Builders of large radio-controlled models and small robots need a hobby servo that turns a control horn to the angle asked for by an ordinary receiver and holds it there. It must be an analog servo of the giant class, fit existing trays and take existing horns. It is a low-priced product, opened with a screwdriver for repair. It works outdoors in dry weather, with vibration, dust and a film of oil.

The tray has an opening of 64 x 33 mm with arched ends (radius about 31.5) and four screws at 66 x 21 mm. Their rubber mounts need 5.2 mm seats in lugs 4.5 mm thick. Horns have a 19-tooth spline, 8.8 mm across and 4.5 mm deep, with a central 3 mm screw. The receiver takes a three-way J-type plug at 2.54 mm pitch and repeats its pulse every 20 ms; 1.5 ms means centre.

The maker is an ordinary small-appliance firm with machining, metal forming, casting, moulding and electronics assembly in house or nearby, and catalogue suppliers.

| Need | Target or limit |
|---|---|
| Stall torque at 6 V | 1.6 N m, for seconds |
| Regular load | 2.5 kg on a 20 mm horn |
| Speed at 6 V, unloaded | 60° in 0.22 s or less |
| Travel | 45° each way for 1 to 2 ms; 90° for 0.5 to 2.5 ms |
| Settling | within 2° of the command |
| Free play at the horn | 1.2° at most |
| Supply | 4.8 to 6 V, about 14 W at stall, 3 A at most |
| Height from the lugs' underside | 22 mm up, 55 mm down |
| Length over the lugs | 84 mm at most |
| Mass with lead | 180 g at most |
| Lead | 130 mm or more |
| Volume | 20,000 a year |

**Design reasoning**

## What the horn and the tray demand

Stall torque on a 20 mm horn is 1.6 / 0.02 = 80 N, pulling sideways on the shaft above its upper support. The regular load is 2.5 × 9.81 × 0.02 = 0.5 N m, about a third of stall.

The tray fixes the body's plan. I make it 63 x 32 mm with end arcs of radius 31, which leaves 0.5 mm all round. Square ends would need a square-ended opening, which would cut into the tray's screw holes.

## A motor and a ratio between two limits

A brushed 370-class motor, 24.4 mm across and 30.8 long, fits upright in this width. It runs at 9,800 rpm on 6 V and stalls at 2.8 A and 14.5 mN m. Lead and bridge drop the current to 2.6 A, and the drive is on for 92% of each frame, so about 12 mN m remains.

With a gear efficiency of about 0.73, still to be tested, torque needs a ratio of at least 1.6 / (0.012 × 0.73) = 183. Speed allows at most 9,800 / 45.5 rpm = 215, before the run-up from rest. I choose 184, in four spur stages.

## Folding four stages into 63 mm

| Choice | Taken | Alternative, and why it loses |
|---|---|---|
| Number of stages | Four | Three need 5.7:1 each. A last wheel of 57 teeth in a 27 mm room has a module of about 0.45. Load over width and module is then 125 / (8 × 0.45) = 35 N/mm², against 133 / (8 × 1) = 17 |
| Gear axes | First and third gears share a pin | One axis each puts 13.2 + 14.1 + 14.1 + 17 = 58.4 mm between the first and last axes, before the output wheel's 12.8 mm radius |
| Motor | Upright | Lying down, it needs a right-angle gear pair |
| Shaft supports | Two ball bearings | Plain bushes wear into play, and the upper one alone, at 150 N, friction 0.2 and radius 4.5 mm, loses 0.14 N m, 8% of stall |
| Case | Three mouldings | Two need a separate plate for motor and pins |

The second gear's axis falls only 0.9 mm from the motor's, so its pin cannot reach the deck. A bridge over the motor pinion carries that pin, and the second gear is a bell that covers the bridge. The third gear stands with its wheel uppermost, overhanging the output wheel.

## Teeth that carry 133 N in plastic

| Pair | Teeth | Module | Engaged width | Tooth load at stall |
|---|---|---|---|---|
| Motor to first | 10:56 | 0.4 mm | 2.1 mm | 6 N |
| First to second | 10:37 | 0.6 mm | 2.8 mm | 20 N |
| Second to third | 10:37 | 0.6 mm | 5.4 mm | 65 N |
| Third to output | 10:24 | 1 mm | 8 mm | 1.6 / 0.012 = 133 N |

I estimate 55 to 65 MPa at the roots of the last two stages, notch included. Unfilled acetal has no margin there; glass-filled plastics have a strength of about 110 MPa when cool; warm teeth and repeated stalls have to be tested. Metal gears would be stronger but dearer and heavier. All pinions are shifted outward against undercut, and all roots are fully round.

The centre pin carries both of the third gear's tooth loads. Its lower seat takes about 78 N at 10.6 mm from the output mesh, or 0.83 N m. In a 2.5 mm pin that is about 540 MPa, so the pins are hardened dowels.

## Holding the shaft and stopping it

The bearings are 9 x 17 x 4 mm, with centres 18 mm apart. At the upper one the horn gives 80 × 24 / 18 = 107 N and the gear 147 × 5.4 / 18 = 44 N, about 150 N if they add. A bearing of this size is rated at several hundred newtons.

The lower bearing sits inside the output gear, on a hollow boss of the deck. That boss leaves room for the potentiometer's shaft.

A lug on the output gear meets ribs in the top case at 99° each way, 9° beyond the driven travel. Without lug and ribs, a fault could turn the potentiometer past its 300° range. The ribs take the stall torque: 1.6 / 0.0097 = 165 N, 5 mm below a root of 2 x 7 mm, gives about 50 MPa against 110. But a full-speed blow can break teeth. That stays open: the blow must be worked out before release, and the stops cushioned if the teeth can't bear it.

## Reading the angle at the shaft itself

A 16 mm potentiometer lies under the deck in line with the output. Its flatted shaft keys straight into the gear, where two small ramps bite on the flat, so gear play does not enter the reading.

An analog loop on a 27.2 x 26.4 mm board compares pulse and angle, and drives a MOSFET bridge. Its dead band is 7.5 µs each way, or 0.7° at 11 µs a degree. The motor's back-voltage damps it. I estimate that stability on 6 V needs a rotor of at least 3.6 g cm², which the bought motor must be checked for.

Unlimited, a reversal at full speed would draw nearly twice the stall current for a moment. A 20 mΩ resistor in the bridge's ground line is therefore to feed a comparator, which switches the bridge off briefly at 2.8 A, or 56 mV; neither is in the model yet. With a threshold true to 3 mV it acts between 53 / 20 = 2.65 A and 59 / 20 = 2.95 A, above the stall's 2.6 A and below the 3 A allowed. The resistor costs 0.02 / 2.3 = 0.9% of the stall torque.

A long stall would burn the motor. Once the motor has taken more than the regular load's 4 W for a few seconds, the board is to hold the drive to that load's share of each frame, 0.92 × 0.5 / 1.6 = 29%, until the load falls. This cut-back too has still to be added to the model.

## Materials and processes at 20,000 a year

This volume pays for moulds.

| Piece | Material | Process, and what it asks of the shape |
|---|---|---|
| Top case, middle case, cover | PA6-GF30 | Injection moulded; drafted walls, the middle case's screw columns cored from both ends |
| Output and second gears | PA6-GF30 | Injection moulded from the axis, so no weld line crosses the teeth |
| Third gear | PBT-GF30 | The same; unlike its nylon neighbours, for wear |
| First gear | Acetal | Injection moulded, bore reamed |
| Motor pinion | Brass C360 | Turned, reamed, hobbed |
| Grommet | NBR | Moulded; resists oil |
| Label | PET film | Die cut |
| Board | FR4 | Etched, placed, reflowed |

Motor, potentiometer, bearings, dowels, screws and connectors are bought.

## Wires

Three wires leave through a grommet low in the shaft end. Inside, the motor and the potentiometer end in keyed plugs. The motor's wires run along the cover's floor; the potentiometer's pass through a notch in the board.

## Closing it, and opening it again

1. Press the pinion onto the motor, and screw motor and potentiometer to the deck.
2. Press in the pins; drop on the first and second gears, then the output gear with its bearing, then the third gear. Grease them.
3. Lower the top case, with its bearing, over pins and shaft.
4. Turn the servo over, fit board and lead, and set neutral with the trimmer.
5. Fit the cover, drive four 2.5 x 50 mm screws from below, and stick on the label.

Crush ribs grip only the pins' feet and the bearings' outer rings. Pin tops and inner rings slide, so the top case lifts off by hand. The same four screws free the cover.

## Check against the brief

| Target | Verdict |
|---|---|
| Stall 1.6 N m | 0.012 × 184 × 0.73 = 1.6 N m; no reserve, to be tested; a shortfall needs a stronger motor |
| 2.5 kg at 20 mm | Torque met; about 4 W goes into the motor, heating to be tested |
| 60° in 0.22 s | 9,800 / 184 = 53 rpm, or 0.19 s; running up a rotor of 3.6 g cm² adds about 0.03 s, which uses up the limit. To be tested with gear friction; if too slow, the motor must be a faster one |
| Travel | Stops clear 90° by 9°; pulse scale to be tested |
| Settling within 2° | Dead band 0.7°; to be tested on a built board |
| Free play 1.2° | Estimated 0.9°, of which teeth 0.4°; to be tested |
| Supply | At stall 2.6 A and 6 × 2.6 × 0.92 = about 14 W: met. In a reversal at full speed nearly 2 × 2.6 = 5.2 A: missed until the board is given its limit of 2.95 A at most, then to be tested. Working on 4.8 V: to be tested |
| Height | 19 of 22 mm up, 50 of 55 mm down: met |
| Length | 75.6 of 84 mm: met |
| Tray opening | Body 63 x 32 in 64 x 33 mm: met; the grommet stands out 3.9 mm, so the servo must go in tilted, cable end first: to be tested, above all in a thick tray |
| Tray mounts, horn, plug | Met: 5.2 mm seats at 66 x 21 mm in 4.5 mm lugs; 19 teeth, 8.8 mm across, 4.5 mm long, pilot for a 3 mm screw; three ways at 2.54 mm |
| Mass 180 g | 158 g: met |
| Lead 130 mm | Over 150 mm: met |
| Dust, oil, vibration | Lips overlap at the seams, without gaskets; to be tested |
| Repair with a screwdriver | Four cross-recess screws free cover and top case: met |
| Low price | Not costed; moulds and bought parts must be priced before release |

The other weak spot is electrical: a motor that burns in a long stall could burn someone or start a fire. The board's cut-back to 4 W, once added, is there to prevent that; how many seconds of stall the winding bears, and whether it bears 4 W for good, has to be tested before release, and a much heavier load can push the horn back once the drive is cut. There is no fuse or thermal cut-out, so a bridge transistor that fails shorted escapes both of the board's limits and can still burn the motor. The motor must be given a thermal cut-out before release.

design.py (build123d, millimetres) builds the pieces and their assembly, and ends with product, the parts list, where each made piece names the folder of its shop programs. Its other words: bodies: what moves as one, the first standing still; joins: how the copies of a body hold; joints: a tree, each at 0 in the pose drawn; stops: copies that meet at the end of a range; couples: gears, screws, belts and cables; cables: drawn only; order: each copy with the way it comes from, and how far; show: about six seconds of the product at work; yearly: how many are made in a year; spec: the ratings, loads, sizes and flows of such a product; drives: what moves each axis; tools: tool points with their payload. Part 1 of 2:

FILE: design.py
"""Giant-class analog servo: x across the case, y toward the cable end, z up."""
import math
from collections import namedtuple

from build123d import *


# Case. Its three mouldings are drawn at the heights at which they stand.
LENGTH, WIDTH, HEIGHT = 63, 32, 69
END_R, CORNER_R, EDGE_R = 31, 2.2, 0.9
FOOT_H, LOWER_SEAM, UPPER_SEAM, TOP_Z = 1.2, 4.5, 37.5, 62
SEAM_BREAK, SMALL_R = 0.25, 0.3
DRAFT, SHOW_DRAFT = 0.5, 1
WALL, FLOOR, RIB = 2, 1.6, 1.5
LIP_T, LIP_H, LIP_PLAY, LIP_DRAFT = 1.2, 1.5, 0.1, 5
LIP_SIDE, LIP_END = 42, 17  # lengths of the locating lips
LEAD_IN, BLEND = 0.3, 0.5
SLIP = 0.05  # play on each side in a moulded seat
# A close seat has CLOSE_PLAY on its diameter. Where it must grip, narrow ribs stand in it and are crushed; the round wall carries the load.
CLOSE_PLAY, CRUSH, CRUSH_W = 0.02, 0.12, 0.4

# Mounting flanges: 66 x 21 pattern for the rubber grommets of a giant-class servo tray
FLANGE_SPAN, FLANGE_Z, FLANGE_T, PRONG_R = 75.6, 50, 4.5, 3
MOUNT_PITCH_X, MOUNT_PITCH_Y, SEAT_D, SEAT_SLOT, SEAT_BLEND = 21, 66, 5.2, 4.3, 2
CORING_W, CORING_L, CORING_Y, CORING_DEEP = 12, 3.4, 34.2, 2.3  # under each tongue

# Top face
STEP_Y, PAD_H, PAD_INSET = 2.4, 0.7, 1.15
RINGS = ((22, 63.5), (18.6, 64))  # diameter and top of each ring round the shaft
LABEL_Y, LABEL_W, LABEL_L, LABEL_T, LABEL_R = -14, 20.2, 12.8, 0.2, 0.5
FRAME_PLAY, FRAME_T, FRAME_H = 0.1, 1, 0.5

# Case screws, from below
SCREW_PITCH_X, SCREW_PITCH_Y = 25.4, 50.2
SCREW_D, SCREW_L, SCREW_THREAD_L, SCREW_HEAD_D, SCREW_HEAD_H = 2.5, 50, 12, 4.4, 1.8
SCREW_SEAT_Z, SCREW_CLEAR_D, SCREW_PILOT_D, PILOT_FROM_Z = 2.2, 2.8, 2.05, 46  # the pilot tapers to a mean of 0.8 d over 2.5 d of thread
FOOT_R = 3.2
COLUMN_R, BOSS_R, COLUMN_MEET_Z = 2.6, 2.4, 21
KEY_POST_AT, KEY_POST_R, KEY_POST_Z = (6, 17), 1, 12

# Spur stages. The shift is the pinion's; the wheel takes the opposite, and most of the backlash.
# The last two are glass-filled, greased, and swell with the case. At stall their roots see 55 to 65 MPa, notch included, against a strength of 110.
# Free play at the output is 0.9 degrees: teeth 0.4, gears on their pins 0.3, seats of pins and bearings 0.2.
Stage = namedtuple("Stage", "module pinion wheel shift pressure_angle backlash")
STAGE_1 = Stage(0.4, 10, 56, 0.4, 20, 0.08)
STAGE_2 = Stage(0.6, 10, 37, 0.2, 25, 0.08)
STAGE_3 = Stage(0.6, 10, 37, 0.25, 22.5, 0.05)
STAGE_4 = Stage(1, 10, 24, 0.2, 25, 0.05)
PINION_BACKLASH = 0.02


def centre_distance(stage):
    return stage.module * (stage.pinion + stage.wheel) / 2


def ratio(stage):
    return stage.wheel / stage.pinion


def wheel_tip_r(stage):
    return stage.module * (stage.wheel / 2 + 1 - stage.shift)


def run(height, draft=DRAFT):
    """How far a drafted wall leans over that height."""
    return height * math.tan(math.radians(draft))


OUTPUT_Y = 16
TRAVEL, STOP_ANGLE = 90, 99  # each way: what the longest and shortest command ask, and where the lug meets its stops
CENTRE_Y = OUTPUT_Y - centre_distance(STAGE_4)
END_Y = CENTRE_Y - centre_distance(STAGE_2)
MOTOR_Y = CENTRE_Y - centre_distance(STAGE_1)
DECK_UNDER = UPPER_SEAM - WALL
CEILING = TOP_Z - WALL
SEAM_INSET = run(UPPER_SEAM - LOWER_SEAM)

# Gear stack. Each gear's origin is on its axis, on the flat face of its wheel.
GEAR_1_Z, WHEEL_1_W, PINION_2_W, WEB_1_T = 38, 2.1, 3.5, 1.1
GEAR_2_Z, WHEEL_2_W, BELL_H, PINION_3_W = 40.5, 2.8, 11.7, 5.8
BELL_R, BELL_WALL, HUB_R = 7.6, 1.7, 3
GEAR_3_Z, WHEEL_3_W, PINION_4_W, THRUST_R, THRUST_H, WEB_3_T, HUB_3_SUNK = 58, 5.4, 8.4, 2.1, 0.6, 2, 2
OUTPUT_Z, WHEEL_4_W, WEB_4_T, SKIRT_H, SKIRT_R = 44.2, 8, 2, 3.4, 10.4
RIM_R, END_FLOAT, TIP_CLEAR = 8.6, 0.3, 0.3
PIN_D, CENTRE_PIN_Z, CENTRE_PIN_L, END_PIN_Z, END_PIN_L = 2.5, 36.1, 24, 42.8, 18
PIN_RIBS, PIN_BOSS_R = 4, 2.7
END_BOSS_R = centre_distance(STAGE_3) - wheel_tip_r(STAGE_3) - TIP_CLEAR  # the end pin's upper boss stands clear of the third gear's teeth
PIN_PLAY = 0.03  # the gears' bores are reamed
BRIDGE_R, BRIDGE_UNDER, BRIDGE_T, BRIDGE_BOSS_Z = 4.8, 41.6, 1.5, 46.2

# Output shaft: 19-tooth horn spline, with a pilot for a 3 mm thread-forming horn screw
SPLINE_TEETH, SPLINE_D, SPLINE_ROOT_D, SPLINE_L = 19, 8.8, 8, 4.5
SHAFT_HOLE_D = 9.3
HORN_PILOT_D = 2.4  # it runs through to the potentiometer's socket
BEARING_BORE, BEARING_D, BEARING_W = 9, 17, 4  # size 689
LOWER_BEARING_Z, UPPER_BEARING_Z, SHAFT_FLOAT = OUTPUT_Z - SKIRT_H, 58.8, 0.2
INNER_RING_D, OUTER_RING_BORE, RING_RELIEF_D, RING_RELIEF_H, SEAT_RIBS = 11.6, 11.8, 15, 0.2, 6
SHOULDER_D, SEAT_WALL = 10.2, 1.7
LUG_W, LUG_R, LUG_H, STOP_T, STOP_Z, BUTTRESS_L = 3, 10.6, 4.8, 2, 52.9, 7

# Motor, 370 class
MOTOR_D, MOTOR_L, MOTOR_BOSS_D, MOTOR_BOSS_H = 24.4, 30.8, 6.4, 1.6
MOTOR_SHAFT_D, MOTOR_KNURL_D, MOTOR_SHAFT_L = 2, 2.04, 5.5
MOTOR_SCREW_PITCH, MOTOR_SCREW_D, MOTOR_SCREW_L, MOTOR_THREAD_L, TERMINAL_PITCH = 17, 3, 5, 4, 18
ARMATURE_D, ARMATURE_L, COMMUTATOR_D, MOTOR_END_T = 15, 19, 5, 3.5
PINION_Z, PINION_W, PINION_CHAMFER = 37.5, 3.4, 0.2
POCKET_PLAY, POCKET_Z, POCKET_WEB_Y, MOTOR_WELL_D, MOTOR_WELL_DEEP = 0.2, 7, -6.3, 22, 0.4

# Potentiometer, 16 mm
POT_D, POT_H, POT_BUSH_D, POT_BUSH_H = 16, 6.5, 6, 5
POT_SHAFT_D, POT_SHAFT_L, POT_FLAT, POT_FLAT_L = 4, 20, 1.5, 6
POT_TAB_W, POT_TAB_T, POT_TAB_H, POT_TAB_R = 2.4, 1.2, 1.6, 7
POT_PLATE_W, POT_PLATE_T, POT_LUG_R, POT_LUG_PITCH, POT_LUG_H = 10, 1.2, 13.8, 2.5, 2
POT_SCREW_PITCH, POT_SCREW_D, POT_SCREW_L, POT_COLLAR_D = 20.4, 2.2, 6.5, 6
POT_RING_H, POT_PLAY, POT_NIP, POT_BOSS_R, POT_PILOT_D, POT_PILOT_DEEP = 3, 0.15, 0.2, 2.4, 1.9, 7.1
KEY_HOLE_Z, KEY_RIB_Z, KEY_RIB_H, KEY_RIB_PITCH = 57, 52, 0.3, 1.6

# Control board. It lies with its sockets and trimmer toward the cover; places are in its own frame.
BOARD_W, BOARD_L, BOARD_T, BOARD_Y, BOARD_Z = 27.2, 26.4, 1.2, 14, 21
BOARD_CORNER, BOARD_NOTCH, BOARD_R = (4.1, 5.8), (8, 2.8), 0.8
MOTOR_SOCKET_AT, POT_SOCKET_AT, LEAD_PADS_AT = (-9.5, -6.2), (0, -6), (0, 9)
BOARD_HOLES_AT, BOARD_HOLE_D = ((10.6, -10.2), (-6.7, 10.3)), 2.4
BOARD_SCREW_D, BOARD_SCREW_L, BOARD_BOSS_R, BOARD_PILOT_D = 2.2, 6.5, 2.2, 1.8
SIDE_LEDGE_Y, END_LEDGE_X, LEDGE_L = 2.4, -7.3, 4.2  # in the case's frame
# JST connectors; near and far are the housing's sides, from its row of pins
Connector = namedtuple("Connector", "ways pitch hole pin length near far high mated")
XH = Connector(2, 2.5, 1, 0.64, 7.4, -3.4, 2.35, 7, 9.8)
PH = Connector(3, 2, 0.75, 0.5, 7.9, -2.8, 1.7, 6, 8)
SOCKET_WALL, SOCKET_FLOOR, SOCKET_TAIL, KEY_W, CONTACT_GRIP = 0.6, 1.6, 3, 1, 0.04

# Lead, grommet and plug
WIRE_D = 1.6
MOTOR_WIRE_D, POT_WIRE_D, LEAD_HOLE_D = 1.2, 0.9, 1
NOTCH_W, NOTCH_H, NOTCH_DRAFT, GROMMET_LIP, GROMMET_FLANGE, GROMMET_NOSE = 8, 4, 3, 1.1, 1.4, 2.5
GROMMET_SQUEEZE, LEAD_GRIP = 0.3, 0.1  # on each side of its neck, and of the lead
STUB_ROOM_W, STUB_ROOM_DEEP = 4, 0.5  # behind the grommet's outer lip, for the gate stubs of middle case and cover
PLUG_W, PLUG_L, PLUG_T, PLUG_PITCH = 7.8, 14.5, 2.6, 2.54  # J-type receiver plug
PLUG_AT, PLUG_TURN = (11, 185), -5
LEAD_WAY = ((0, 37, 0), (1, 70, 0), (0, 87, 5), (-2.3, 108, 0), (-0.4, 120, -17))  # x, y and heading of the lead as it lies
LEAD_BEND, MOTOR_WIRE_BEND = 5, 6
LEAD_Z = LOWER_SEAM + NOTCH_H / 2

ON_FLOOR = (Align.CENTER, Align.CENTER, Align.MIN)
HANGING = (Align.CENTER, Align.CENTER, Align.MAX)
SCREW_SPOTS = [(i * SCREW_PITCH_X / 2, j * SCREW_PITCH_Y / 2) for j in (-1, 1) for i in (-1, 1)]
MOTOR_SCREW_SPOTS = [(i * MOTOR_SCREW_PITCH / 2, MOTOR_Y) for i in (-1, 1)]
POT_SCREW_SPOTS = [(i * POT_SCREW_PITCH / 2, OUTPUT_Y) for i in (-1, 1)]
BOARD_SCREW_SPOTS = [(-x, BOARD_Y + y) for x, y in BOARD_HOLES_AT]


def level(z):
    return Plane.XY.offset(z)


def upright(x=0, y=0):
    return Axis((x, y, 0), (0, 0, 1))


def profile(points, x=0, y=0):
    """Half section of a round feature about the upright at x, y. A point is (radius, z), or (radius, z, blend) at a rounded corner."""
    with BuildSketch(Plane(origin=(x, y, 0), x_dir=(1, 0, 0), z_dir=(0, -1, 0))) as half:
        with BuildLine():
            Polyline(*[point[:2] for point in points], close=True)
        make_face()
        for radius, z, blend in (point for point in points if len(point) == 3):
            fillet(half.vertices().sort_by_distance((radius, z))[0], blend)
    return half.sketch


def bore(d, mouth, floor, x=0, y=0, taper=0):
    """Half section of a hole from z = mouth to z = floor, with a lead-in at its mouth."""
    r, lead = d / 2, math.copysign(LEAD_IN, floor - mouth)
    return profile([(0, mouth), (r + LEAD_IN, mouth), (r, mouth + lead), (r - run(abs(floor - mouth), taper), floor), (0, floor)], x, y)


def drafted(section, start, end, angle=DRAFT):
    """The section, raised or sunk from z = start to z = end, its walls leaning in by angle."""
    way, prisms = math.copysign(1, end - start), []
    for face in section.faces():
        with BuildPart() as prism:
            extrude(level(start) * face, abs(end - start), dir=(0, 0, way))
            draft([f for f in prism.faces() if abs(f.normal_at().Z) < 0.5], Plane((0, 0, start), z_dir=(0, 0, way)), angle)
        prisms.append(prism.part)
    return prisms


def hollow(section, start, end, angle=DRAFT):
    """A drafted room that is open at z = start, and blends into its floor at z = end."""
    with BuildPart() as room:
        add(drafted(section, start, end, angle))
        fillet(room.faces().sort_by(Axis.Z)[-1 if end > start else 0].edges(), BLEND)
    return room.part


def plan(inset=0):
    """The case seen from above, drawn in by inset."""
    with BuildSketch() as outline:
        half, centre = WIDTH / 2 - inset, LENGTH / 2 - END_R
        corner = centre + math.sqrt((END_R - inset) ** 2 - half**2)
        with BuildLine():
            for end in (-1, 1):
                ThreePointArc((end * half, end * corner), (0, end * (LENGTH / 2 - inset)), (-end * half, end * corner))
                Line((end * half, -corner), (end * half, corner))
        make_face()
        fillet(outline.vertices(), max(CORNER_R - inset, 0.6))
    return outline.sketch


def room_plan(inset, boss_r):
    """The room inside the walls, which leaves a screw boss standing in each corner."""
    with BuildSketch() as room:
        add(plan(inset))
        with Locations(*SCREW_SPOTS):
            Circle(boss_r, mode=Mode.SUBTRACT)
        fillet(room.vertices(), 2 * BLEND)
    return room.sketch


def lip_plan(inset):
    """Four locating lips that enter the walls of the next part of the case."""
    with BuildSketch() as lips:
        Rectangle(WIDTH, LIP_SIDE)
        Rectangle(LIP_END, LENGTH)
        add(plan(inset), mode=Mode.INTERSECT)
        add(plan(inset + LIP_T), mode=Mode.SUBTRACT)
    return lips.sketch


def crush_ribs(d, ribs, z, y=0):
    """The ribs that grip a part of diameter d in its close seat."""
    with BuildSketch(Plane((0, y, z))) as section:
        with PolarLocations((d - CRUSH) / 2, ribs):
            Rectangle(CRUSH_W, CRUSH_W, align=(Align.MIN, Align.CENTER))
    return section.sketch


def teeth(stage, count, shift, backlash, first):
    """Involute outline with full round roots; one tooth is centred on the angle first."""
    module, alpha, pitch = stage.module, math.radians(stage.pressure_angle), 360 / count
    base_r = module * count / 2 * math.cos(alpha)
    tip_r, root_r = module * (count / 2 + 1 + shift), module * (count / 2 - 1.25 + shift)

    def roll(r):
        return math.acos(min(base_r / r, 1))

    def half(r):
        return (math.pi / 2 + 2 * shift * math.tan(alpha) - backlash / module) / count + math.tan(alpha) - alpha - math.tan(roll(r)) + roll(r)

    def flank(r, side):
        return Vector(r, 0).rotate(Axis.Z, side * math.degrees(half(r)))

    def bottom(r):
        """How deep the round goes that leaves both flanks tangentially at r."""
        gap = math.pi / count - half(r)
        return r * math.cos(gap) - r * math.sin(gap) * (1 - math.sin(gap + roll(r))) / math.cos(gap + roll(r))

    foot_r = min((root_r + module * k / 200 for k in range(200)), key=lambda r: abs(bottom(r) - root_r))
    radii = [foot_r + (tip_r - foot_r) * k / 7 for k in range(8)]
    with BuildLine() as tooth:
        Spline(*[flank(r, -1) for r in radii])
        ThreePointArc(flank(tip_r, -1), (tip_r, 0), flank(tip_r, 1))
        Spline(*[flank(r, 1) for r in reversed(radii)])
        ThreePointArc(flank(foot_r, 1), Vector(root_r, 0).rotate(Axis.Z, pitch / 2), flank(foot_r, -1).rotate(Axis.Z, pitch))
    face = Face(Wire([edge.rotate(Axis.Z, first + k * pitch) for k in range(count) for edge in tooth.edges()]))
    return Sketch([face if face.normal_at().Z > 0 else -face])


def pinion_teeth(stage, toward):
    """A stage's pinion, with a tooth toward its wheel."""
    return teeth(stage, stage.pinion, stage.shift, PINION_BACKLASH, toward)


def wheel_teeth(stage, toward):
    """A stage's wheel, with a gap toward its pinion."""
    return teeth(stage, stage.wheel, -stage.shift, stage.backlash - PINION_BACKLASH, toward + 180 / stage.wheel)


def make_top_case():
    skirt_draft = math.degrees(math.atan(SEAM_INSET / (FLANGE_Z - UPPER_SEAM)))
    pad_z, seat_r, seat_top = TOP_Z + PAD_H, (BEARING_D + CLOSE_PLAY) / 2, UPPER_BEARING_Z + BEARING_W
    pin_seats = ((CENTRE_Y, GEAR_3_Z - HUB_3_SUNK + END_FLOAT, CENTRE_PIN_Z + CENTRE_PIN_L), (END_Y, GEAR_3_Z + END_FLOAT, END_PIN_Z + END_PIN_L))
    with BuildPart() as case:
        # Shell: widest under the flanges, where the mould parts
        add(drafted(plan(), FLANGE_Z, TOP_Z, SHOW_DRAFT))
        fillet(case.faces().sort_by(Axis.Z)[-1].edges(), EDGE_R)
        with BuildSketch(mode=Mode.PRIVATE) as flanges:
            RectangleRounded(WIDTH, FLANGE_SPAN, PRONG_R)
            with GridLocations(MOUNT_PITCH_X, MOUNT_PITCH_Y, 2, 2):
                Circle(SEAT_D / 2, mode=Mode.SUBTRACT)
            with GridLocations(MOUNT_PITCH_X, FLANGE_SPAN, 2, 2):
                Rectangle(SEAT_SLOT, FLANGE_SPAN - MOUNT_PITCH_Y, mode=Mode.SUBTRACT)
            fillet([v for v in flanges.vertices() if 0 < abs(v.Y) - MOUNT_PITCH_Y / 2 < SEAT_D / 3], SEAT_BLEND)
            fillet([v for v in flanges.vertices() if abs(v.X) < MOUNT_PITCH_X / 2 and abs(v.Y) > FLANGE_SPAN / 2 - SMALL_R], 2 * SMALL_R)
        with BuildPart(mode=Mode.PRIVATE) as plate:
            add(drafted(flanges.sketch, FLANGE_Z, FLANGE_Z + FLANGE_T, SHOW_DRAFT))
            fillet(plate.faces().sort_by(Axis.Z)[-1].edges(), SMALL_R)
        add(plate.part)
        add(drafted(plan(), FLANGE_Z, UPPER_SEAM, skirt_draft))
        chamfer(case.faces().sort_by(Axis.Z)[0].edges(), SEAM_BREAK)
        with BuildSketch(mode=Mode.PRIVATE) as coring:
            with Locations((0, -CORING_Y), (0, CORING_Y)):
                RectangleRounded(CORING_W, CORING_L, 2 * BLEND)
        add(hollow(coring.sketch, FLANGE_Z, FLANGE_Z + CORING_DEEP, 2), mode=Mode.SUBTRACT)

        # Raised shaft end, its two rings, and the frame of the label
        with BuildSketch(mode=Mode.PRIVATE) as pad:
            add(plan(PAD_INSET))
            with Locations((0, STEP_Y)):
                Rectangle(WIDTH, LENGTH, align=(Align.CENTER, Align.MIN), mode=Mode.INTERSECT)
        add(drafted(pad.sketch, TOP_Z, pad_z, 5))
        fillet(case.faces().sort_by(Axis.Z)[-1].edges(), SMALL_R)
        for ring_d, ring_top in RINGS:
            with Locations((0, OUTPUT_Y, TOP_Z)):
                Cylinder(ring_d / 2, ring_top - TOP_Z, align=ON_FLOOR)
            fillet(case.faces().sort_by(Axis.Z)[-1].edges(), 0.25)
        with BuildSketch(level(TOP_Z)):
            with Locations((0, LABEL_Y)):
                RectangleRounded(LABEL_W + 2 * (FRAME_PLAY + FRAME_T), LABEL_L + 2 * (FRAME_PLAY + FRAME_T), 0.6)
                Rectangle(LABEL_W + 2 * FRAME_PLAY, LABEL_L + 2 * FRAME_PLAY, mode=Mode.SUBTRACT)
        extrude(amount=FRAME_H)
        chamfer(case.edges().filter_by_position(Axis.Z, TOP_Z + FRAME_H - 0.01, TOP_Z + FRAME_H + 0.01).filter_by_position(Axis.Y, -LENGTH, 0), 0.15)

        # Gear room, with the seats of both pins and of the upper bearing
        add(hollow(room_plan(SEAM_INSET + WALL, BOSS_R), UPPER_SEAM, CEILING), mode=Mode.SUBTRACT)
        for (y, mouth, _), boss_r in zip(pin_seats, (PIN_BOSS_R, END_BOSS_R)):
            with Locations((0, y, CEILING)):
                Cone(boss_r, HUB_R, CEILING - mouth, align=HANGING)
        with Locations((0, OUTPUT_Y, UPPER_BEARING_Z)):
            Cone(seat_r + SEAT_WALL, seat_r + SEAT_WALL + 0.1, CEILING - UPPER_BEARING_Z, align=ON_FLOOR)

        # Stop ribs, which the output gear's lug meets beyond both ends of its travel; a buttress behind each takes the stall torque
        with BuildSketch(mode=Mode.PRIVATE) as stops:
            with Locations(Location((0, OUTPUT_Y), 90 - STOP_ANGLE) * Pos(0, -LUG_W / 2)):
                Rectangle((WIDTH - WALL) / 2, STOP_T, align=(Align.MIN, Align.MAX))
            with Locations((0, OUTPUT_Y - LUG_W / 2 - STOP_T)):
                Rectangle(BEARING_D / 2 + LEAD_IN + STOP_T, BUTTRESS_L - STOP_T, align=(Align.MIN, Align.MAX))
                Rectangle(BEARING_D + 2 * LEAD_IN, 2 * BUTTRESS_L, mode=Mode.SUBTRACT)
            mirror(about=Plane.YZ)
        add(drafted(stops.sketch, STOP_Z, CEILING, -DRAFT))

        # The bearing's outer ring is pressed home on its shoulder; the pins slide into their seats, so that the case lifts off by hand
        relief_z = seat_top + RING_RELIEF_H
        revolve(profile([(0, UPPER_BEARING_Z), (seat_r + LEAD_IN, UPPER_BEARING_Z), (seat_r, UPPER_BEARING_Z + LEAD_IN), (seat_r, seat_top),
                         (RING_RELIEF_D / 2, seat_top), (RING_RELIEF_D / 2 - LEAD_IN, relief_z), (SHAFT_HOLE_D / 2 + LEAD_IN, relief_z),
                         (SHAFT_HOLE_D / 2, relief_z + LEAD_IN), (SHAFT_HOLE_D / 2, HEIGHT), (0, HEIGHT)], y=OUTPUT_Y), upright(y=OUTPUT_Y), mode=Mode.SUBTRACT)
        extrude(crush_ribs(BEARING_D, SEAT_RIBS, seat_top, OUTPUT_Y), BEARING_W - 2 * LEAD_IN, dir=(0, 0, -1))
        for y, mouth, pin_top in pin_seats:
            revolve(bore(PIN_D + CLOSE_PLAY, mouth, pin_top + END_FLOAT, y=y), upright(y=y), mode=Mode.SUBTRACT)

        # Screw holes: a clear guide, then the pilot, cored up to the top wall
        guide_r, pilot_r = SCREW_CLEAR_D / 2, SCREW_PILOT_D / 2
        for x, y in SCREW_SPOTS:
            revolve(profile([(0, UPPER_SEAM), (guide_r, UPPER_SEAM), (guide_r - run(PILOT_FROM_Z - UPPER_SEAM), PILOT_FROM_Z - LEAD_IN),
                             (pilot_r, PILOT_FROM_Z), (pilot_r - run(CEILING - PILOT_FROM_Z), CEILING), (0, CEILING)], x, y), upright(x, y), mode=Mode.SUBTRACT)
    return case.part


def notch():
    """The cable's notch in the end wall, carried on outward."""
    with BuildSketch() as gap:
        with Locations((0, LENGTH / 2 - 2 * WALL)):
            Rectangle(NOTCH_W, LENGTH, align=(Align.CENTER, Align.MIN))
    return drafted(gap.sketch, LOWER_SEAM, LOWER_SEAM + NOTCH_H, NOTCH_DRAFT)


def make_middle_case():
    pocket_r, pot_r, pot_under = MOTOR_D / 2 + POCKET_PLAY, POT_D / 2 + POT_PLAY, DECK_UNDER - POT_H + POT_NIP
    into_wall = WIDTH - WALL
    with BuildPart() as case:
        add(drafted(plan(), LOWER_SEAM, UPPER_SEAM))
        add(hollow(room_plan(WALL, COLUMN_R), LOWER_SEAM, DECK_UNDER), mode=Mode.SUBTRACT)
        add(notch(), mode=Mode.SUBTRACT)

        # Motor pocket: a curved partition and three ribs
        with BuildSketch(mode=Mode.PRIVATE) as pocket:
            with Locations((0, MOTOR_Y)):
                Circle(pocket_r + WALL)
            with Locations((0, POCKET_WEB_Y)):
                Rectangle(WIDTH, LENGTH, align=(Align.CENTER, Align.MIN), mode=Mode.INTERSECT)
                Rectangle(into_wall, WALL, align=(Align.CENTER, Align.MIN))
            with Locations((0, MOTOR_Y)):
                Rectangle(into_wall, RIB)
                Rectangle(RIB, LENGTH / 2 - WALL / 2 + MOTOR_Y, align=(Align.CENTER, Align.MAX))
                Circle(pocket_r, mode=Mode.SUBTRACT)
        add(drafted(pocket.sketch, DECK_UNDER, POCKET_Z))

        # The board is screwed to two bosses, each tied to the wall, and rests on a ledge at its other two corners
        (_, side_y), (end_x, _) = BOARD_SCREW_SPOTS
        wall_x, wall_y = into_wall / 2, LENGTH / 2 - WALL
        with BuildSketch(mode=Mode.PRIVATE) as rests:
            with Locations((wall_x - LEDGE_L / 2, SIDE_LEDGE_Y), (LEDGE_L / 2 - wall_x, side_y)):
                Rectangle(LEDGE_L, RIB)
            with Locations((END_LEDGE_X, wall_y - LEDGE_L / 2), (end_x, wall_y - LEDGE_L / 2)):
                Rectangle(RIB, LEDGE_L)
            with Locations(*BOARD_SCREW_SPOTS):
                Circle(BOARD_BOSS_R)
        add(drafted(rests.sketch, BOARD_Z + BOARD_T, DECK_UNDER, -DRAFT))
        for x, y in BOARD_SCREW_SPOTS:
            revolve(bore(BOARD_PILOT_D, BOARD_Z + BOARD_T, DECK_UNDER, x, y, DRAFT), upright(x, y), mode=Mode.SUBTRACT)

        # Potentiometer pocket, open toward the terminals; its two bosses end short, so that the screws' collars nip it
        with Locations((0, OUTPUT_Y, DECK_UNDER)):
            Cone(pot_r + RIB - 0.1, pot_r + RIB, POT_RING_H, align=HANGING)
        with BuildSketch(mode=Mode.PRIVATE) as bosses:
            with Locations((0, OUTPUT_Y)):
                Rectangle(into_wall, RIB)
            with Locations(*POT_SCREW_SPOTS):
                Circle(POT_BOSS_R)
        add(drafted(bosses.sketch, DECK_UNDER, pot_under))
        with BuildSketch(mode=Mode.PRIVATE) as nest:
            with Locations((0, OUTPUT_Y)):
                Circle(pot_r)
                Rectangle(POT_PLATE_W + 1, pot_r + 2 * RIB, align=(Align.CENTER, Align.MAX))
        add(drafted(nest.sketch, DECK_UNDER, pot_under, -DRAFT), mode=Mode.SUBTRACT)
        for x, y in POT_SCREW_SPOTS:
            revolve(bore(POT_PILOT_D, pot_under, pot_under + POT_PILOT_DEEP, x, y), upright(x, y), mode=Mode.SUBTRACT)

        # On the deck: lips, the centre pin's boss, and the bridge over the pinion with the end pin's boss
        add(drafted(lip_plan(SEAM_INSET + WALL + LIP_PLAY), UPPER_SEAM, UPPER_SEAM + LIP_H, LIP_DRAFT))
        centre_boss_z = GEAR_1_Z + WHEEL_1_W - WEB_1_T
        with Locations((0, CENTRE_Y, UPPER_SEAM)):
            Cone(HUB_R, PIN_BOSS_R, centre_boss_z - UPPER_SEAM, align=ON_FLOOR)
        for y, r, top in ((MOTOR_Y, BRIDGE_R, BRIDGE_UNDER + BRIDGE_T), (END_Y, PIN_BOSS_R, BRIDGE_BOSS_Z)):
            with BuildSketch(mode=Mode.PRIVATE) as bridge:
                with Locations((0, y)):
                    Circle(r)
                with Locations((0, CENTRE_Y)):
                    Circle(wheel_tip_r(STAGE_1) + TIP_CLEAR, mode=Mode.SUBTRACT)
            add(drafted(bridge.sketch, UPPER_SEAM, top, SHOW_DRAFT))
        revolve(pinion_room(), upright(y=MOTOR_Y), mode=Mode.SUBTRACT)
        for y, mouth, floor in ((CENTRE_Y, centre_boss_z, CENTRE_PIN_Z), (END_Y, BRIDGE_BOSS_Z, END_PIN_Z)):
            revolve(bore(PIN_D + CLOSE_PLAY, mouth, floor, y=y), upright(y=y), mode=Mode.SUBTRACT)
            extrude(crush_ribs(PIN_D, PIN_RIBS, floor, y), mouth - floor - LEAD_IN, dir=(0, 0, 1))

        # Output boss: the lower bearing slides onto it; the potentiometer's bush and shaft are inside
        seat_r, shoulder_r, boss_top = (BEARING_BORE - CLOSE_PLAY) / 2, SHOULDER_D / 2, LOWER_BEARING_Z + BEARING_W
        bush_r, bush_top = POT_BUSH_D / 2 + POT_PLAY / 2, DECK_UNDER + POT_BUSH_H
        revolve(profile([(0, DECK_UNDER), (shoulder_r + 2 * BLEND, DECK_UNDER), (shoulder_r + 2 * BLEND, UPPER_SEAM),
                         (shoulder_r + run(LOWER_BEARING_Z - UPPER_SEAM, SHOW_DRAFT), UPPER_SEAM, BLEND), (shoulder_r, LOWER_BEARING_Z), (seat_r, LOWER_BEARING_Z),
                         (seat_r, boss_top - LEAD_IN), (seat_r - LEAD_IN, boss_top), (0, boss_top)], y=OUTPUT_Y), upright(y=OUTPUT_Y))
        revolve(profile([(0, DECK_UNDER), (bush_r + LEAD_IN, DECK_UNDER), (bush_r, DECK_UNDER + LEAD_IN), (bush_r, bush_top),
                         (POT_SHAFT_D / 2 + 0.4, boss_top), (0, boss_top)], y=OUTPUT_Y), upright(y=OUTPUT_Y), mode=Mode.SUBTRACT)

        # Through the deck: the window for the potentiometer's tab, and the motor's screws
        with BuildSketch(level(DECK_UNDER)):
            with Locations((0, OUTPUT_Y + POT_TAB_R)):
                Rectangle(POT_TAB_W + POT_PLAY, POT_TAB_T + 2 * POT_PLAY)
            with Locations(*MOTOR_SCREW_SPOTS):
                Circle(MOTOR_SCREW_D / 2 + 0.1)
        extrude(amount=WALL, mode=Mode.SUBTRACT)

        # Screw columns, cored from both ends
        waist_r = SCREW_CLEAR_D / 2
        for x, y in SCREW_SPOTS:
            revolve(profile([(0, LOWER_SEAM), (waist_r + run(COLUMN_MEET_Z - LOWER_SEAM), LOWER_SEAM), (waist_r, COLUMN_MEET_Z),
                             (waist_r + run(UPPER_SEAM - COLUMN_MEET_Z), UPPER_SEAM), (0, UPPER_SEAM)], x, y), upright(x, y), mode=Mode.SUBTRACT)
    return case.part


def pinion_room():
    """Half section of the seat for the motor's boss, and of the room under the bridge."""
    r = MOTOR_BOSS_D / 2 + SLIP
    return profile([(0, DECK_UNDER), (r + LEAD_IN, DECK_UNDER), (r, DECK_UNDER + LEAD_IN), (r, UPPER_SEAM),
                    (r - run(BRIDGE_UNDER - UPPER_SEAM, SHOW_DRAFT), BRIDGE_UNDER), (0, BRIDGE_UNDER)], y=MOTOR_Y)


def make_bottom_cover():
    floor_z, lip_inset, grommet_gap = FOOT_H + FLOOR, WALL + LIP_PLAY, NOTCH_W + 2 * GROMMET_LIP + 1
    with BuildPart() as cover:
        add(drafted(plan(), LOWER_SEAM, FOOT_H, SHOW_DRAFT))
        fillet(cover.faces().sort_by(Axis.Z)[0].edges(), EDGE_R)
        chamfer(cover.faces().sort_by(Axis.Z)[-1].edges(), SEAM_BREAK)

        # A collar round each screw head, on which the servo stands
        for x, y in SCREW_SPOTS:
            revolve(profile([(0, 0), (FOOT_R - 0.1, 0, BLEND), (FOOT_R, floor_z), (0, floor_z)], x, y), upright(x, y))

        # Tray and lips, set back round the grommet
        add(hollow(room_plan(lip_inset + LIP_T, FOOT_R), LOWER_SEAM, floor_z, SHOW_DRAFT), mode=Mode.SUBTRACT)
        with BuildSketch(mode=Mode.PRIVATE) as bay:
            add(plan(WALL))
            with Locations((0, LENGTH / 2)):
                Rectangle(grommet_gap, LENGTH / 2, mode=Mode.INTERSECT)
            fillet(bay.vertices(), 1.4 * BLEND)
        add(hollow(bay.sketch, LOWER_SEAM, floor_z, SHOW_DRAFT), mode=Mode.SUBTRACT)
        with BuildSketch(mode=Mode.PRIVATE) as lips:
            add(lip_plan(lip_inset))
            with Locations((0, LENGTH / 2)):
                Rectangle(grommet_gap, LENGTH / 2, mode=Mode.SUBTRACT)
        add(drafted(lips.sketch, LOWER_SEAM, LOWER_SEAM + LIP_H, LIP_DRAFT))

        # A shallow well clears the motor's rear boss and terminals
        with Locations((0, MOTOR_Y, floor_z)):
            Cone(MOTOR_WELL_D / 2 - 3 * MOTOR_WELL_DEEP, MOTOR_WELL_D / 2, MOTOR_WELL_DEEP, align=HANGING, mode=Mode.SUBTRACT)

        # Key post: the wrong way round it meets the motor, and holds the cover further off than the screws reach
        with Locations((*KEY_POST_AT, floor_z)):
            Cone(KEY_POST_R + run(KEY_POST_Z - floor_z, SHOW_DRAFT), KEY_POST_R, KEY_POST_Z - floor_z, align=ON_FLOOR)

        head_r, clear_r = SCREW_HEAD_D / 2 + 0.15, SCREW_CLEAR_D / 2
        for x, y in SCREW_SPOTS:
            revolve(profile([(0, 0), (head_r, 0), (head_r - 0.05, SCREW_SEAT_Z), (clear_r + 0.05, SCREW_SEAT_Z), (clear_r, LOWER_SEAM), (0, LOWER_SEAM)], x, y),
                    upright(x, y), mode=Mode.SUBTRACT)
    return cover.part


def make_gear_1():
    recess = WHEEL_1_W - WEB_1_T
    with BuildPart() as gear:
        extrude(wheel_teeth(STAGE_1, -90), WHEEL_1_W)
        extrude(level(WHEEL_1_W) * pinion_teeth(STAGE_2, -90), PINION_2_W)
        revolve(profile([(0, 0), (RIM_R, 0), (RIM_R - LEAD_IN, recess, BLEND), (0, recess)]), Axis.Z, mode=Mode.SUBTRACT)
        revolve(bore(PIN_D + PIN_PLAY, recess, WHEEL_1_W + PINION_2_W), Axis.Z, mode=Mode.SUBTRACT)
    return gear.part


def make_gear_2():
    hub_under, roof_under, inside_r = BRIDGE_BOSS_Z - GEAR_2_Z, BELL_H - BELL_WALL, BELL_R - BELL_WALL
    lean = run(BELL_H, SHOW_DRAFT)
    with BuildPart() as gear:
        extrude(wheel_teeth(STAGE_2, 90), WHEEL_2_W)
        # The bell covers the bridge; its hub hangs down to the bridge's boss
        revolve(profile([(0, 0), (BELL_R + 2 * BLEND, 0), (BELL_R + 2 * BLEND, WHEEL_2_W), (BELL_R, WHEEL_2_W, BLEND),
                         (BELL_R - lean, BELL_H, 2 * BLEND), (0, BELL_H)]), Axis.Z)
        extrude(level(BELL_H) * pinion_teeth(STAGE_3, 90), PINION_3_W)
        revolve(profile([(0, 0), (inside_r + lean, 0), (inside_r, roof_under, BLEND), (HUB_R, roof_under, BLEND),
                         (HUB_R - lean, hub_under), (0, hub_under)]), Axis.Z, mode=Mode.SUBTRACT)
        revolve(bore(PIN_D + PIN_PLAY, hub_under, BELL_H + PINION_3_W), Axis.Z, mode=Mode.SUBTRACT)
    return gear.part


def make_gear_3():
    recess, pinion_end = WHEEL_3_W - WEB_3_T, -WHEEL_3_W - PINION_4_W
    with BuildPart() as gear:
        extrude(wheel_teeth(STAGE_3, -90), -WHEEL_3_W)
        extrude(level(-WHEEL_3_W) * pinion_teeth(STAGE_4, 90), -PINION_4_W)
        with Locations((0, 0, pinion_end)):
            Cylinder(THRUST_R, THRUST_H, align=HANGING)
        # The hub is sunk, so that the centre pin's upper seat reaches into the wheel
        revolve(profile([(0, 0), (RIM_R, 0), (RIM_R - LEAD_IN, -recess, BLEND), (HUB_R + LEAD_IN, -recess, BLEND), (HUB_R, -HUB_3_SUNK), (0, -HUB_3_SUNK)]), Axis.Z, mode=Mode.SUBTRACT)
        revolve(bore(PIN_D + PIN_PLAY, pinion_end - THRUST_H, 0), Axis.Z, mode=Mode.SUBTRACT)
    return gear.part


def flatted(play=0):
    """The potentiometer's shaft where it is flatted."""
    with BuildSketch() as shaft:
        Circle(POT_SHAFT_D / 2 + play)
        with Locations((0, POT_FLAT + play)):
            Rectangle(2 * POT_SHAFT_D, POT_SHAFT_D, align=(Align.CENTER, Align.MIN), mode=Mode.SUBTRACT)
    return shaft.sketch


def make_output_gear():
    top, shoulder_z, web_under = HEIGHT - OUTPUT_Z, UPPER_BEARING_Z - SHAFT_FLOAT - OUTPUT_Z, WHEEL_4_W - WEB_4_T
    journal_r, seat_r, seat_top, spline_z = (BEARING_BORE - CLOSE_PLAY) / 2, (BEARING_D + CLOSE_PLAY) / 2, BEARING_W - SKIRT_H, top - SPLINE_L
    with BuildPart() as gear:
        extrude(wheel_teeth(STAGE_4, -90), WHEEL_4_W)
        revolve(profile([(0, 0), (SHOULDER_D / 2 + 2 * BLEND, 0), (SHOULDER_D / 2 + 2 * BLEND, WHEEL_4_W),
                         (SHOULDER_D / 2 + run(shoulder_z - WHEEL_4_W), WHEEL_4_W, BLEND), (SHOULDER_D / 2, shoulder_z),
                         (journal_r, shoulder_z), (journal_r, shoulder_z + BEARING_W + SHAFT_FLOAT),
                         (SPLINE_D / 2 + 0.02, spline_z), (0, spline_z)]), Axis.Z)
        with BuildSketch(mode=Mode.PRIVATE) as spline:
            Polygon(*[Vector(d / 2, 0).rotate(Axis.Z, (k + part) * 360 / SPLINE_TEETH) for k in range(SPLINE_TEETH)
                      for d, part in ((SPLINE_D, -0.12), (SPLINE_D, 0.12), (SPLINE_ROOT_D, 0.42), (SPLINE_ROOT_D, 0.58))], align=None)
        add(drafted(spline.sketch, spline_z, top))
        revolve(profile([(SPLINE_D / 2 - LEAD_IN, top), (SPLINE_D / 2 + LEAD_IN, top), (SPLINE_D / 2 + LEAD_IN, top - 2 * LEAD_IN)]), Axis.Z, mode=Mode.SUBTRACT)
        revolve(bore(HORN_PILOT_D, top, web_under), Axis.Z, mode=Mode.SUBTRACT)

        # Stop lug, toward the cable end at mid travel
        with BuildSketch(mode=Mode.PRIVATE) as lug:
            with Locations((0, SHOULDER_D / 2 - 1)):
                Rectangle(LUG_W, LUG_R - SHOULDER_D / 2 + 1, align=(Align.CENTER, Align.MIN))
        add(drafted(lug.sketch, WHEEL_4_W, WHEEL_4_W + LUG_H))

        # The lower bearing is pressed into a skirt under the teeth; above it lies the socket for the potentiometer's shaft
        Cone(SKIRT_R - run(SKIRT_H, SHOW_DRAFT), SKIRT_R, SKIRT_H, align=HANGING)
        revolve(profile([(0, -SKIRT_H), (seat_r + LEAD_IN, -SKIRT_H), (seat_r, LEAD_IN - SKIRT_H), (seat_r, seat_top), (RING_RELIEF_D / 2, seat_top),
                         (RING_RELIEF_D / 2 - LEAD_IN, web_under, BLEND), (POT_SHAFT_D / 2 + 0.5, web_under), (0, web_under + POT_SHAFT_D / 4)]), Axis.Z, mode=Mode.SUBTRACT)
        extrude(crush_ribs(BEARING_D, SEAT_RIBS, seat_top), BEARING_W - 2 * LEAD_IN, dir=(0, 0, -1))
        extrude(level(web_under) * flatted(SLIP), KEY_HOLE_Z - OUTPUT_Z - web_under, mode=Mode.SUBTRACT)

        # Two ramps bite on the shaft's flat, so that the feedback has no play
        flat, foot, end = POT_FLAT + SLIP, KEY_RIB_Z - OUTPUT_Z, KEY_HOLE_Z - OUTPUT_Z
        with BuildSketch(*[Plane.YZ.offset(x) for x in row(2, KEY_RIB_PITCH)]):
            Polygon((flat, foot), (flat, end), (flat - KEY_RIB_H, end), align=None)
        extrude(amount=CRUSH_W / 2, both=True)
    return gear.part


def make_pinion():
    with BuildPart() as pinion:
        extrude(pinion_teeth(STAGE_1, 0), PINION_W)
        revolve(profile([(0, 0), (MOTOR_SHAFT_D / 2, 0), (MOTOR_SHAFT_D / 2, PINION_W - PINION_CHAMFER), (MOTOR_SHAFT_D / 2 + PINION_CHAMFER, PINION_W), (0, PINION_W)]), Axis.Z, mode=Mode.SUBTRACT)
    return pinion.part


def make_label():
    with BuildPart() as label:
        with BuildSketch():
            RectangleRounded(LABEL_W, LABEL_L, LABEL_R)
        extrude(amount=LABEL_T)
    return label.part


def lead_passage():
    """The three wires side by side, as the grommet grips them."""
    with BuildSketch(Plane.XZ.offset(WALL + 2 * GROMMET_FLANGE)) as passage:
        SlotOverall(3 * WIRE_D - 2 * LEAD_GRIP, WIRE_D - 2 * LEAD_GRIP)
    return passage.sketch


def make_grommet():
    """Its origin is where the lead passes the outside of the end wall. Notch and cover squeeze its neck by a fifth of its wall."""
    wide, high = NOTCH_W + 2 * GROMMET_LIP, NOTCH_H + 2 * GROMMET_LIP
    with BuildSketch() as groove:
        with Locations((0, -END_R)):
            Circle(END_R + 0.05)
            Circle(END_R - WALL - 0.1, mode=Mode.SUBTRACT)
        Rectangle(STUB_ROOM_W, 2 * STUB_ROOM_DEEP)
    with BuildPart() as grommet:
        with BuildSketch(level(-high / 2)):
            with Locations((0, -WALL - GROMMET_FLANGE - 0.3)):
                Rectangle(wide, WALL + 2 * GROMMET_FLANGE + 0.3, align=(Align.CENTER, Align.MIN))
            add(groove.sketch, mode=Mode.SUBTRACT)
        extrude(amount=high)
        with BuildSketch(Plane.XZ.offset(WALL / 2)):
            Trapezoid(NOTCH_W + 2 * GROMMET_SQUEEZE, NOTCH_H + 2 * GROMMET_SQUEEZE, 90 - NOTCH_DRAFT)
        extrude(amount=WALL, both=True)
        with BuildSketch(Plane.XZ.offset(-GROMMET_FLANGE)):
            RectangleRounded(NOTCH_W, NOTCH_H + 0.6, 1.2)
        extrude(amount=-GROMMET_NOSE, taper=8)
        extrude(lead_passage(), -4 * (WALL + GROMMET_FLANGE), mode=Mode.SUBTRACT)
    return grommet.part


def row(ways, pitch):
    return [(k - (ways - 1) / 2) * pitch for k in range(ways)]


def board_plan():
    """The board clears the screw columns at two corners, and lets the potentiometer's wires past."""
    with BuildSketch() as outline:
        Rectangle(BOARD_W, BOARD_L)
        with Locations((-BOARD_W / 2, BOARD_L / 2), (BOARD_W / 2, BOARD_L / 2)):
            Rectangle(2 * BOARD_CORNER[0], 2 * BOARD_CORNER[1], mode=Mode.SUBTRACT)
        with Locations((0, -BOARD_L / 2)):
            Rectangle(BOARD_NOTCH[0], 2 * BOARD_NOTCH[1], mode=Mode.SUBTRACT)
        fillet(outline.vertices(), BOARD_R)
    return outline.sketch


def make_control_board():
    with BuildPart() as board:
        extrude(board_plan(), BOARD_T)
        with Locations(MOTOR_SOCKET_AT), GridLocations(0, XH.pitch, 1, XH.ways):
            Hole(XH.hole / 2)
        with Locations(POT_SOCKET_AT), GridLocations(PH.pitch, 0, PH.ways, 1):
            Hole(PH.hole / 2)
        with Locations(LEAD_PADS_AT), GridLocations(PLUG_PITCH, 0, 3, 1):
            Hole(LEAD_HOLE_D / 2)
        with Locations(*BOARD_HOLES_AT):
            Hole(BOARD_HOLE_D / 2)
    return board.part


# Bought parts


def plug_plan(kind):
    """Section of a JST plug, with the key that lets it in one way only."""
    length, near, far = kind.length, kind.near, kind.far
    with BuildSketch() as section:
        with Locations((0, (near + far) / 2)):
            Rectangle(length - 2 * SOCKET_WALL, far - near - 2 * SOCKET_WALL)
        with Locations((0, far - SOCKET_WALL)):
            Rectangle(KEY_W, 2 * SOCKET_WALL)
    return section.sketch


def socket(kind):
    ways, pitch, _, pin, length, near, far, high, _ = kind
    with BuildPart() as header:
        with Locations((0, (near + far) / 2)):
            Box(length, far - near, high, align=ON_FLOOR)
        extrude(level(SOCKET_FLOOR) * plug_plan(kind), high, mode=Mode.SUBTRACT)
        with Locations(*[(x, 0, -SOCKET_TAIL) for x in row(ways, pitch)]):
            Box(pin, pin, SOCKET_TAIL + high - 1, align=ON_FLOOR)
    return header.part


def plug(kind):
    ways, pitch, _, pin, length, near, far, high, mated = kind
    with BuildPart() as housing:
        extrude(level(SOCKET_FLOOR) * plug_plan(kind), mated - SOCKET_FLOOR)
        with Locations((0, (near + far) / 2, mated)):
            Box(length, far - near - 2 * SOCKET_WALL, 0.8, align=HANGING)
        with Locations(*[(x, 0, 0) for x in row(ways, pitch)]):
            Box(pin - CONTACT_GRIP, pin - CONTACT_GRIP, high, align=ON_FLOOR, mode=Mode.SUBTRACT)
    return housing.part


def make_motor_socket():
    return socket(XH)


def make_motor_plug():
    return plug(XH)


def make_pot_socket():
    return socket(PH)


def make_pot_plug():
    return plug(PH)


def make_lead_plug():
    with BuildPart() as housing:
        Box(PLUG_W, PLUG_L, PLUG_T, align=(Align.CENTER, Align.MIN, Align.MIN))
        with Locations((PLUG_W / 2, PLUG_L, PLUG_T)):
            Box(0.9, PLUG_L / 2, 0.8, align=(Align.MIN, Align.MAX, Align.MAX))  # key
        with Locations(*[(x, PLUG_L, PLUG_T / 2) for x in row(3, PLUG_PITCH)]):
            Box(1, PLUG_L, 1, mode=Mode.SUBTRACT)
        with Locations(*[(x, PLUG_L / 2, PLUG_T) for x in row(3, PLUG_PITCH)]):
            Box(1.5, 4, 0.8, mode=Mode.SUBTRACT)  # latch windows
    return housing.part


def make_motor_can():
    """Its origin is the middle of the face that bears on the deck."""
    with BuildPart() as can:
        Cylinder(MOTOR_D / 2, MOTOR_L, align=HANGING)
        fillet(can.edges().filter_by(GeomType.CIRCLE), 0.8)
        with Locations((0, 0, MOTOR_BOSS_H)):
            Cylinder(MOTOR_BOSS_D / 2, MOTOR_L + 2 * MOTOR_BOSS_H, align=HANGING)
        chamfer([edges[0] for edges in (can.edges().group_by(Axis.Z)[0], can.edges().group_by(Axis.Z)[-1])], LEAD_IN)
        with Locations(*[(x, 0, -MOTOR_L) for x in row(2, TERMINAL_PITCH)]):
            Box(0.4, 2, MOTOR_BOSS_H, align=HANGING)
        with Locations(*[(x, 0, 0) for x in row(2, MOTOR_SCREW_PITCH)]):
            Cylinder(MOTOR_SCREW_D / 2, MOTOR_THREAD_L, align=HANGING, mode=Mode.SUBTRACT)
        with Locations((0, 0, -MOTOR_END_T)):
            Cylinder(ARMATURE_D / 2 + 0.4, MOTOR_L - 2 * MOTOR_END_T, align=HANGING, mode=Mode.SUBTRACT)
        with Locations((0, 0, MOTOR_BOSS_H)):
            Cylinder(MOTOR_SHAFT_D / 2 + 0.03, MOTOR_L + 2 * MOTOR_BOSS_H - 0.5, align=HANGING, mode=Mode.SUBTRACT)
    return can.part


def make_motor_rotor():
    r, knurl_r, knurl_z, tail = MOTOR_SHAFT_D / 2, MOTOR_KNURL_D / 2, PINION_Z - DECK_UNDER, 0.5 - MOTOR_L - MOTOR_BOSS_H
    with BuildPart() as rotor:
        revolve(profile([(0, tail), (r, tail), (r, knurl_z), (knurl_r, knurl_z), (knurl_r, MOTOR_SHAFT_L - LEAD_IN), (r - LEAD_IN, MOTOR_SHAFT_L), (0, MOTOR_SHAFT_L)]), Axis.Z)
        with Locations((0, 0, -MOTOR_END_T - END_FLOAT)):
            Cylinder(COMMUTATOR_D / 2, MOTOR_L - 2 * (MOTOR_END_T + END_FLOAT), align=HANGING)
        with Locations((0, 0, -MOTOR_END_T - 0.5)):
            Cylinder(ARMATURE_D / 2, ARMATURE_L, align=HANGING)
    return rotor.part

def make_pot_body():
    """Its origin is the middle of the face that bears on the deck."""
    with BuildPart() as pot:
        Cylinder(POT_BUSH_D / 2, POT_BUSH_H, align=ON_FLOOR)
        chamfer(pot.edges().sort_by(Axis.Z)[-1], LEAD_IN)
        Cylinder(POT_D / 2, POT_H, align=HANGING)
        with Locations((0, POT_TAB_R, -1)):
            Box(POT_TAB_W, POT_TAB_T, POT_TAB_H + 1, align=ON_FLOOR)
        with Locations((0, 0, -POT_RING_H)):
            Box(POT_PLATE_W, POT_LUG_R + 0.8, POT_PLATE_T, align=(Align.CENTER, Align.MAX, Align.MAX))
        with Locations(*[(x, -POT_LUG_R, -POT_RING_H) for x in row(3, POT_LUG_PITCH)]):
            Box(1.4, 0.4, POT_PLATE_T + POT_LUG_H, align=HANGING)
        with Locations((0, 0, POT_BUSH_H)):
            Cylinder(POT_SHAFT_D / 2 + 0.03, POT_BUSH_H + POT_H - 1, align=HANGING, mode=Mode.SUBTRACT)
    return pot.part


def make_pot_shaft():
    with BuildPart() as shaft:
        with Locations((0, 0, POT_SHAFT_L)):
            Cylinder(POT_SHAFT_D / 2, POT_H - 1 + POT_SHAFT_L, align=HANGING)
        chamfer(shaft.edges().sort_by(Axis.Z)[-1], LEAD_IN)
        with Locations((0, POT_FLAT, POT_SHAFT_L)):
            Box(POT_SHAFT_D, POT_SHAFT_D, POT_FLAT_L, align=(Align.CENTER, Align.MIN, Align.MAX), mode=Mode.SUBTRACT)
    return shaft.part


def ring(inside_d, outside_d):
    with BuildPart() as race:
        Cylinder(outside_d / 2, BEARING_W, align=ON_FLOOR)
        Hole(inside_d / 2)
        chamfer(race.edges().filter_by(GeomType.CIRCLE), 0.1)
    return race.part


def make_bearing_inner():
    return ring(BEARING_BORE, INNER_RING_D)


def make_bearing_outer():
    return ring(OUTER_RING_BORE, BEARING_D)


def dowel(length):
    with BuildPart() as pin:
        Cylinder(PIN_D / 2, length, align=ON_FLOOR)
        chamfer(pin.edges().filter_by(GeomType.CIRCLE), 0.25)
    return pin.part


def make_centre_pin():
    return dowel(CENTRE_PIN_L)


def make_end_pin():
    return dowel(END_PIN_L)


def pan_screw(d, length, head_d, head_h, collar_d=0):
    """A pan head with a cross recess; the origin is on the face that bears."""
    with BuildPart() as screw:
        Cylinder(head_d / 2, head_h, align=ON_FLOOR)
        fillet(screw.edges().sort_by(Axis.Z)[-1], head_h / 2)
        if collar_d:
            Cylinder(collar_d / 2, 0.5, align=ON_FLOOR)
        with BuildSketch(level(head_h)):
            Rectangle(0.55 * head_d, 0.14 * head_d)
            Rectangle(0.14 * head_d, 0.55 * head_d)
        extrude(amount=-0.65 * head_h, mode=Mode.SUBTRACT)
        Cylinder(d / 2, length, align=HANGING)
        chamfer(screw.edges().sort_by(Axis.Z)[0], 0.15 * d)
    return screw.part


def make_case_screw():
    return pan_screw(SCREW_D, SCREW_L, SCREW_HEAD_D, SCREW_HEAD_H)


def make_motor_screw():
    return pan_screw(MOTOR_SCREW_D, MOTOR_SCREW_L, 5.6, 2.4)


def make_pot_screw():
    return pan_screw(POT_SCREW_D, POT_SCREW_L, 4, 1.8, POT_COLLAR_D)


def make_board_screw():
    return pan_screw(BOARD_SCREW_D, BOARD_SCREW_L, 4, 1.8)


BOARD_PLACE = Location((0, BOARD_Y, BOARD_Z + BOARD_T), (0, 180, 0))
MOTOR_SOCKET_PLACE = BOARD_PLACE * Location((*MOTOR_SOCKET_AT, BOARD_T), (0, 0, 90))
POT_SOCKET_PLACE = BOARD_PLACE * Location((*POT_SOCKET_AT, BOARD_T))
PLUG_PLACE = Location((*PLUG_AT, 0), (0, 0, PLUG_TURN))

if __name__ == "__main__":
    case_screw, motor_screw, pot_screw, board_screw = make_case_screw(), make_motor_screw(), make_pot_screw(), make_board_screw()
    bearing_inner, bearing_outer = make_bearing_inner(), make_bearing_outer()
    assembly = Compound(children=[
        Location((0, 0, 0)) * make_middle_case(),  # Middle case-1
        Location((0, 0, 0)) * make_top_case(),  # Top case-1
        Location((0, 0, 0)) * make_bottom_cover(),  # Bottom cover-1
        Location((0, LABEL_Y, TOP_Z)) * make_label(),  # Label-1
        *[Location((x, y, SCREW_SEAT_Z), (180, 0, 0)) * case_screw for x, y in SCREW_SPOTS],  # Case screw
        Location((0, MOTOR_Y, DECK_UNDER)) * make_motor_can(),  # Motor can-1
        Location((0, MOTOR_Y, DECK_UNDER)) * make_motor_rotor(),  # Motor rotor-1
        *[Location((x, y, UPPER_SEAM)) * motor_screw for x, y in MOTOR_SCREW_SPOTS],  # Motor screw
        Location((0, MOTOR_Y, PINION_Z + PINION_W), (180, 0, -90)) * make_pinion(),  # Pinion-1
        Location((0, CENTRE_Y, CENTRE_PIN_Z)) * make_centre_pin(),  # Centre pin-1
        Location((0, END_Y, END_PIN_Z)) * make_end_pin(),  # End pin-1
        Location((0, CENTRE_Y, GEAR_1_Z)) * make_gear_1(),  # First gear-1
        Location((0, END_Y, GEAR_2_Z)) * make_gear_2(),  # Second gear-1
        Location((0, CENTRE_Y, GEAR_3_Z)) * make_gear_3(),  # Third gear-1
        Location((0, OUTPUT_Y, OUTPUT_Z)) * make_output_gear(),  # Output gear-1
        *[Location((0, OUTPUT_Y, z)) * bearing_inner for z in (LOWER_BEARING_Z, UPPER_BEARING_Z)],  # Bearing inner ring
        *[Location((0, OUTPUT_Y, z)) * bearing_outer for z in (LOWER_BEARING_Z, UPPER_BEARING_Z)],  # Bearing outer ring
        Location((0, OUTPUT_Y, DECK_UNDER)) * make_pot_body(),  # Potentiometer-1
        Location((0, OUTPUT_Y, DECK_UNDER)) * make_pot_shaft(),  # Potentiometer shaft-1
        *[Location((x, y, DECK_UNDER - POT_H), (180, 0, 0)) * pot_screw for x, y in POT_SCREW_SPOTS],  # Potentiometer screw
        BOARD_PLACE * make_control_board(),  # Control board-1
        *[Location((x, y, BOARD_Z), (180, 0, 0)) * board_screw for x, y in BOARD_SCREW_SPOTS],  # Board screw
        MOTOR_SOCKET_PLACE * make_motor_socket(),  # Motor socket-1
        MOTOR_SOCKET_PLACE * make_motor_plug(),  # Motor plug-1
        POT_SOCKET_PLACE * make_pot_socket(),  # Potentiometer socket-1
        POT_SOCKET_PLACE * make_pot_plug(),  # Potentiometer plug-1
        Location((0, LENGTH / 2, LEAD_Z)) * make_grommet(),  # Grommet-1
        PLUG_PLACE * make_lead_plug(),  # Lead plug-1
    ])

UP, DOWN, OUT, IN = [0, 0, 1], [0, 0, -1], [0, 1, 0], [0, -1, 0]


def heading(turn):
    return list(Vector(OUT).rotate(Axis.Z, turn))


def wire(d, finish, stations):
    return {"d": d, "finish": finish, "through": [["case", at, direction] for at, direction in stations]}


def lead_wire(way, finish):
    """One of the lead's three wires (way -1, 0 or 1), from its pad through the grommet to the plug."""
    x, pad_y = way * WIRE_D, BOARD_Y + LEAD_PADS_AT[1]
    stations = [([way * PLUG_PITCH, pad_y, BOARD_Z], DOWN), ([x, pad_y, LEAD_Z + LEAD_BEND], DOWN), ([x, pad_y + LEAD_BEND, LEAD_Z], OUT),
                *[([x + aside, y, LEAD_Z], heading(turn)) for aside, y, turn in LEAD_WAY],
                (list((PLUG_PLACE * Location((way * PLUG_PITCH, 0, PLUG_T / 2))).position), heading(PLUG_TURN))]
    return wire(WIRE_D, finish, stations)


def motor_wire(way, finish):
    """From the motor's plug down to the cover's floor, and along it to a terminal."""
    start = (MOTOR_SOCKET_PLACE * Location((-way * XH.pitch / 2, 0, XH.mated))).position
    x, z, bend = way * TERMINAL_PITCH / 2, DECK_UNDER - MOTOR_L - 1, MOTOR_WIRE_BEND
    low = [([x, start.Y - bend, z], IN)] if way > 0 else [([start.X - bend, start.Y, z], [-1, 0, 0]), ([x, start.Y - 2 * bend, z], IN)]
    stations = [(list(start), DOWN), *low, ([x, MOTOR_Y + 1, z], IN)]
    return wire(MOTOR_WIRE_D, finish, stations)


def pot_wire(way, finish):
    """From a lug of the potentiometer down through the board's notch, and back up into its plug."""
    end = (POT_SOCKET_PLACE * Location((-way * PH.pitch, 0, PH.mated))).position
    lug = [way * POT_LUG_PITCH, OUTPUT_Y - POT_LUG_R, DECK_UNDER - POT_RING_H - POT_PLATE_T - POT_LUG_H]
    bend = (end.Y - lug[1]) / 2
    stations = [(lug, DOWN), ([end.X, lug[1], end.Z], DOWN), ([end.X, lug[1] + bend, end.Z - bend], OUT), (list(end), UP)]
    return wire(POT_WIRE_D, finish, stations)


def spindle(name, y, z):
    return {"name": name, "type": "hinge", "on": "case", "moves": name, "at": [0, y, z], "axis": UP}


MOTOR = "brushed DC motor, 370 class, 6 V 2.8 A stall, 9800 rpm, 14.5 mN m, clockwise with red positive, knurled shaft cut to length"
POTENTIOMETER = "rotary potentiometer 16 mm, 5 kOhm linear over 300 deg, 4 mm flatted shaft"
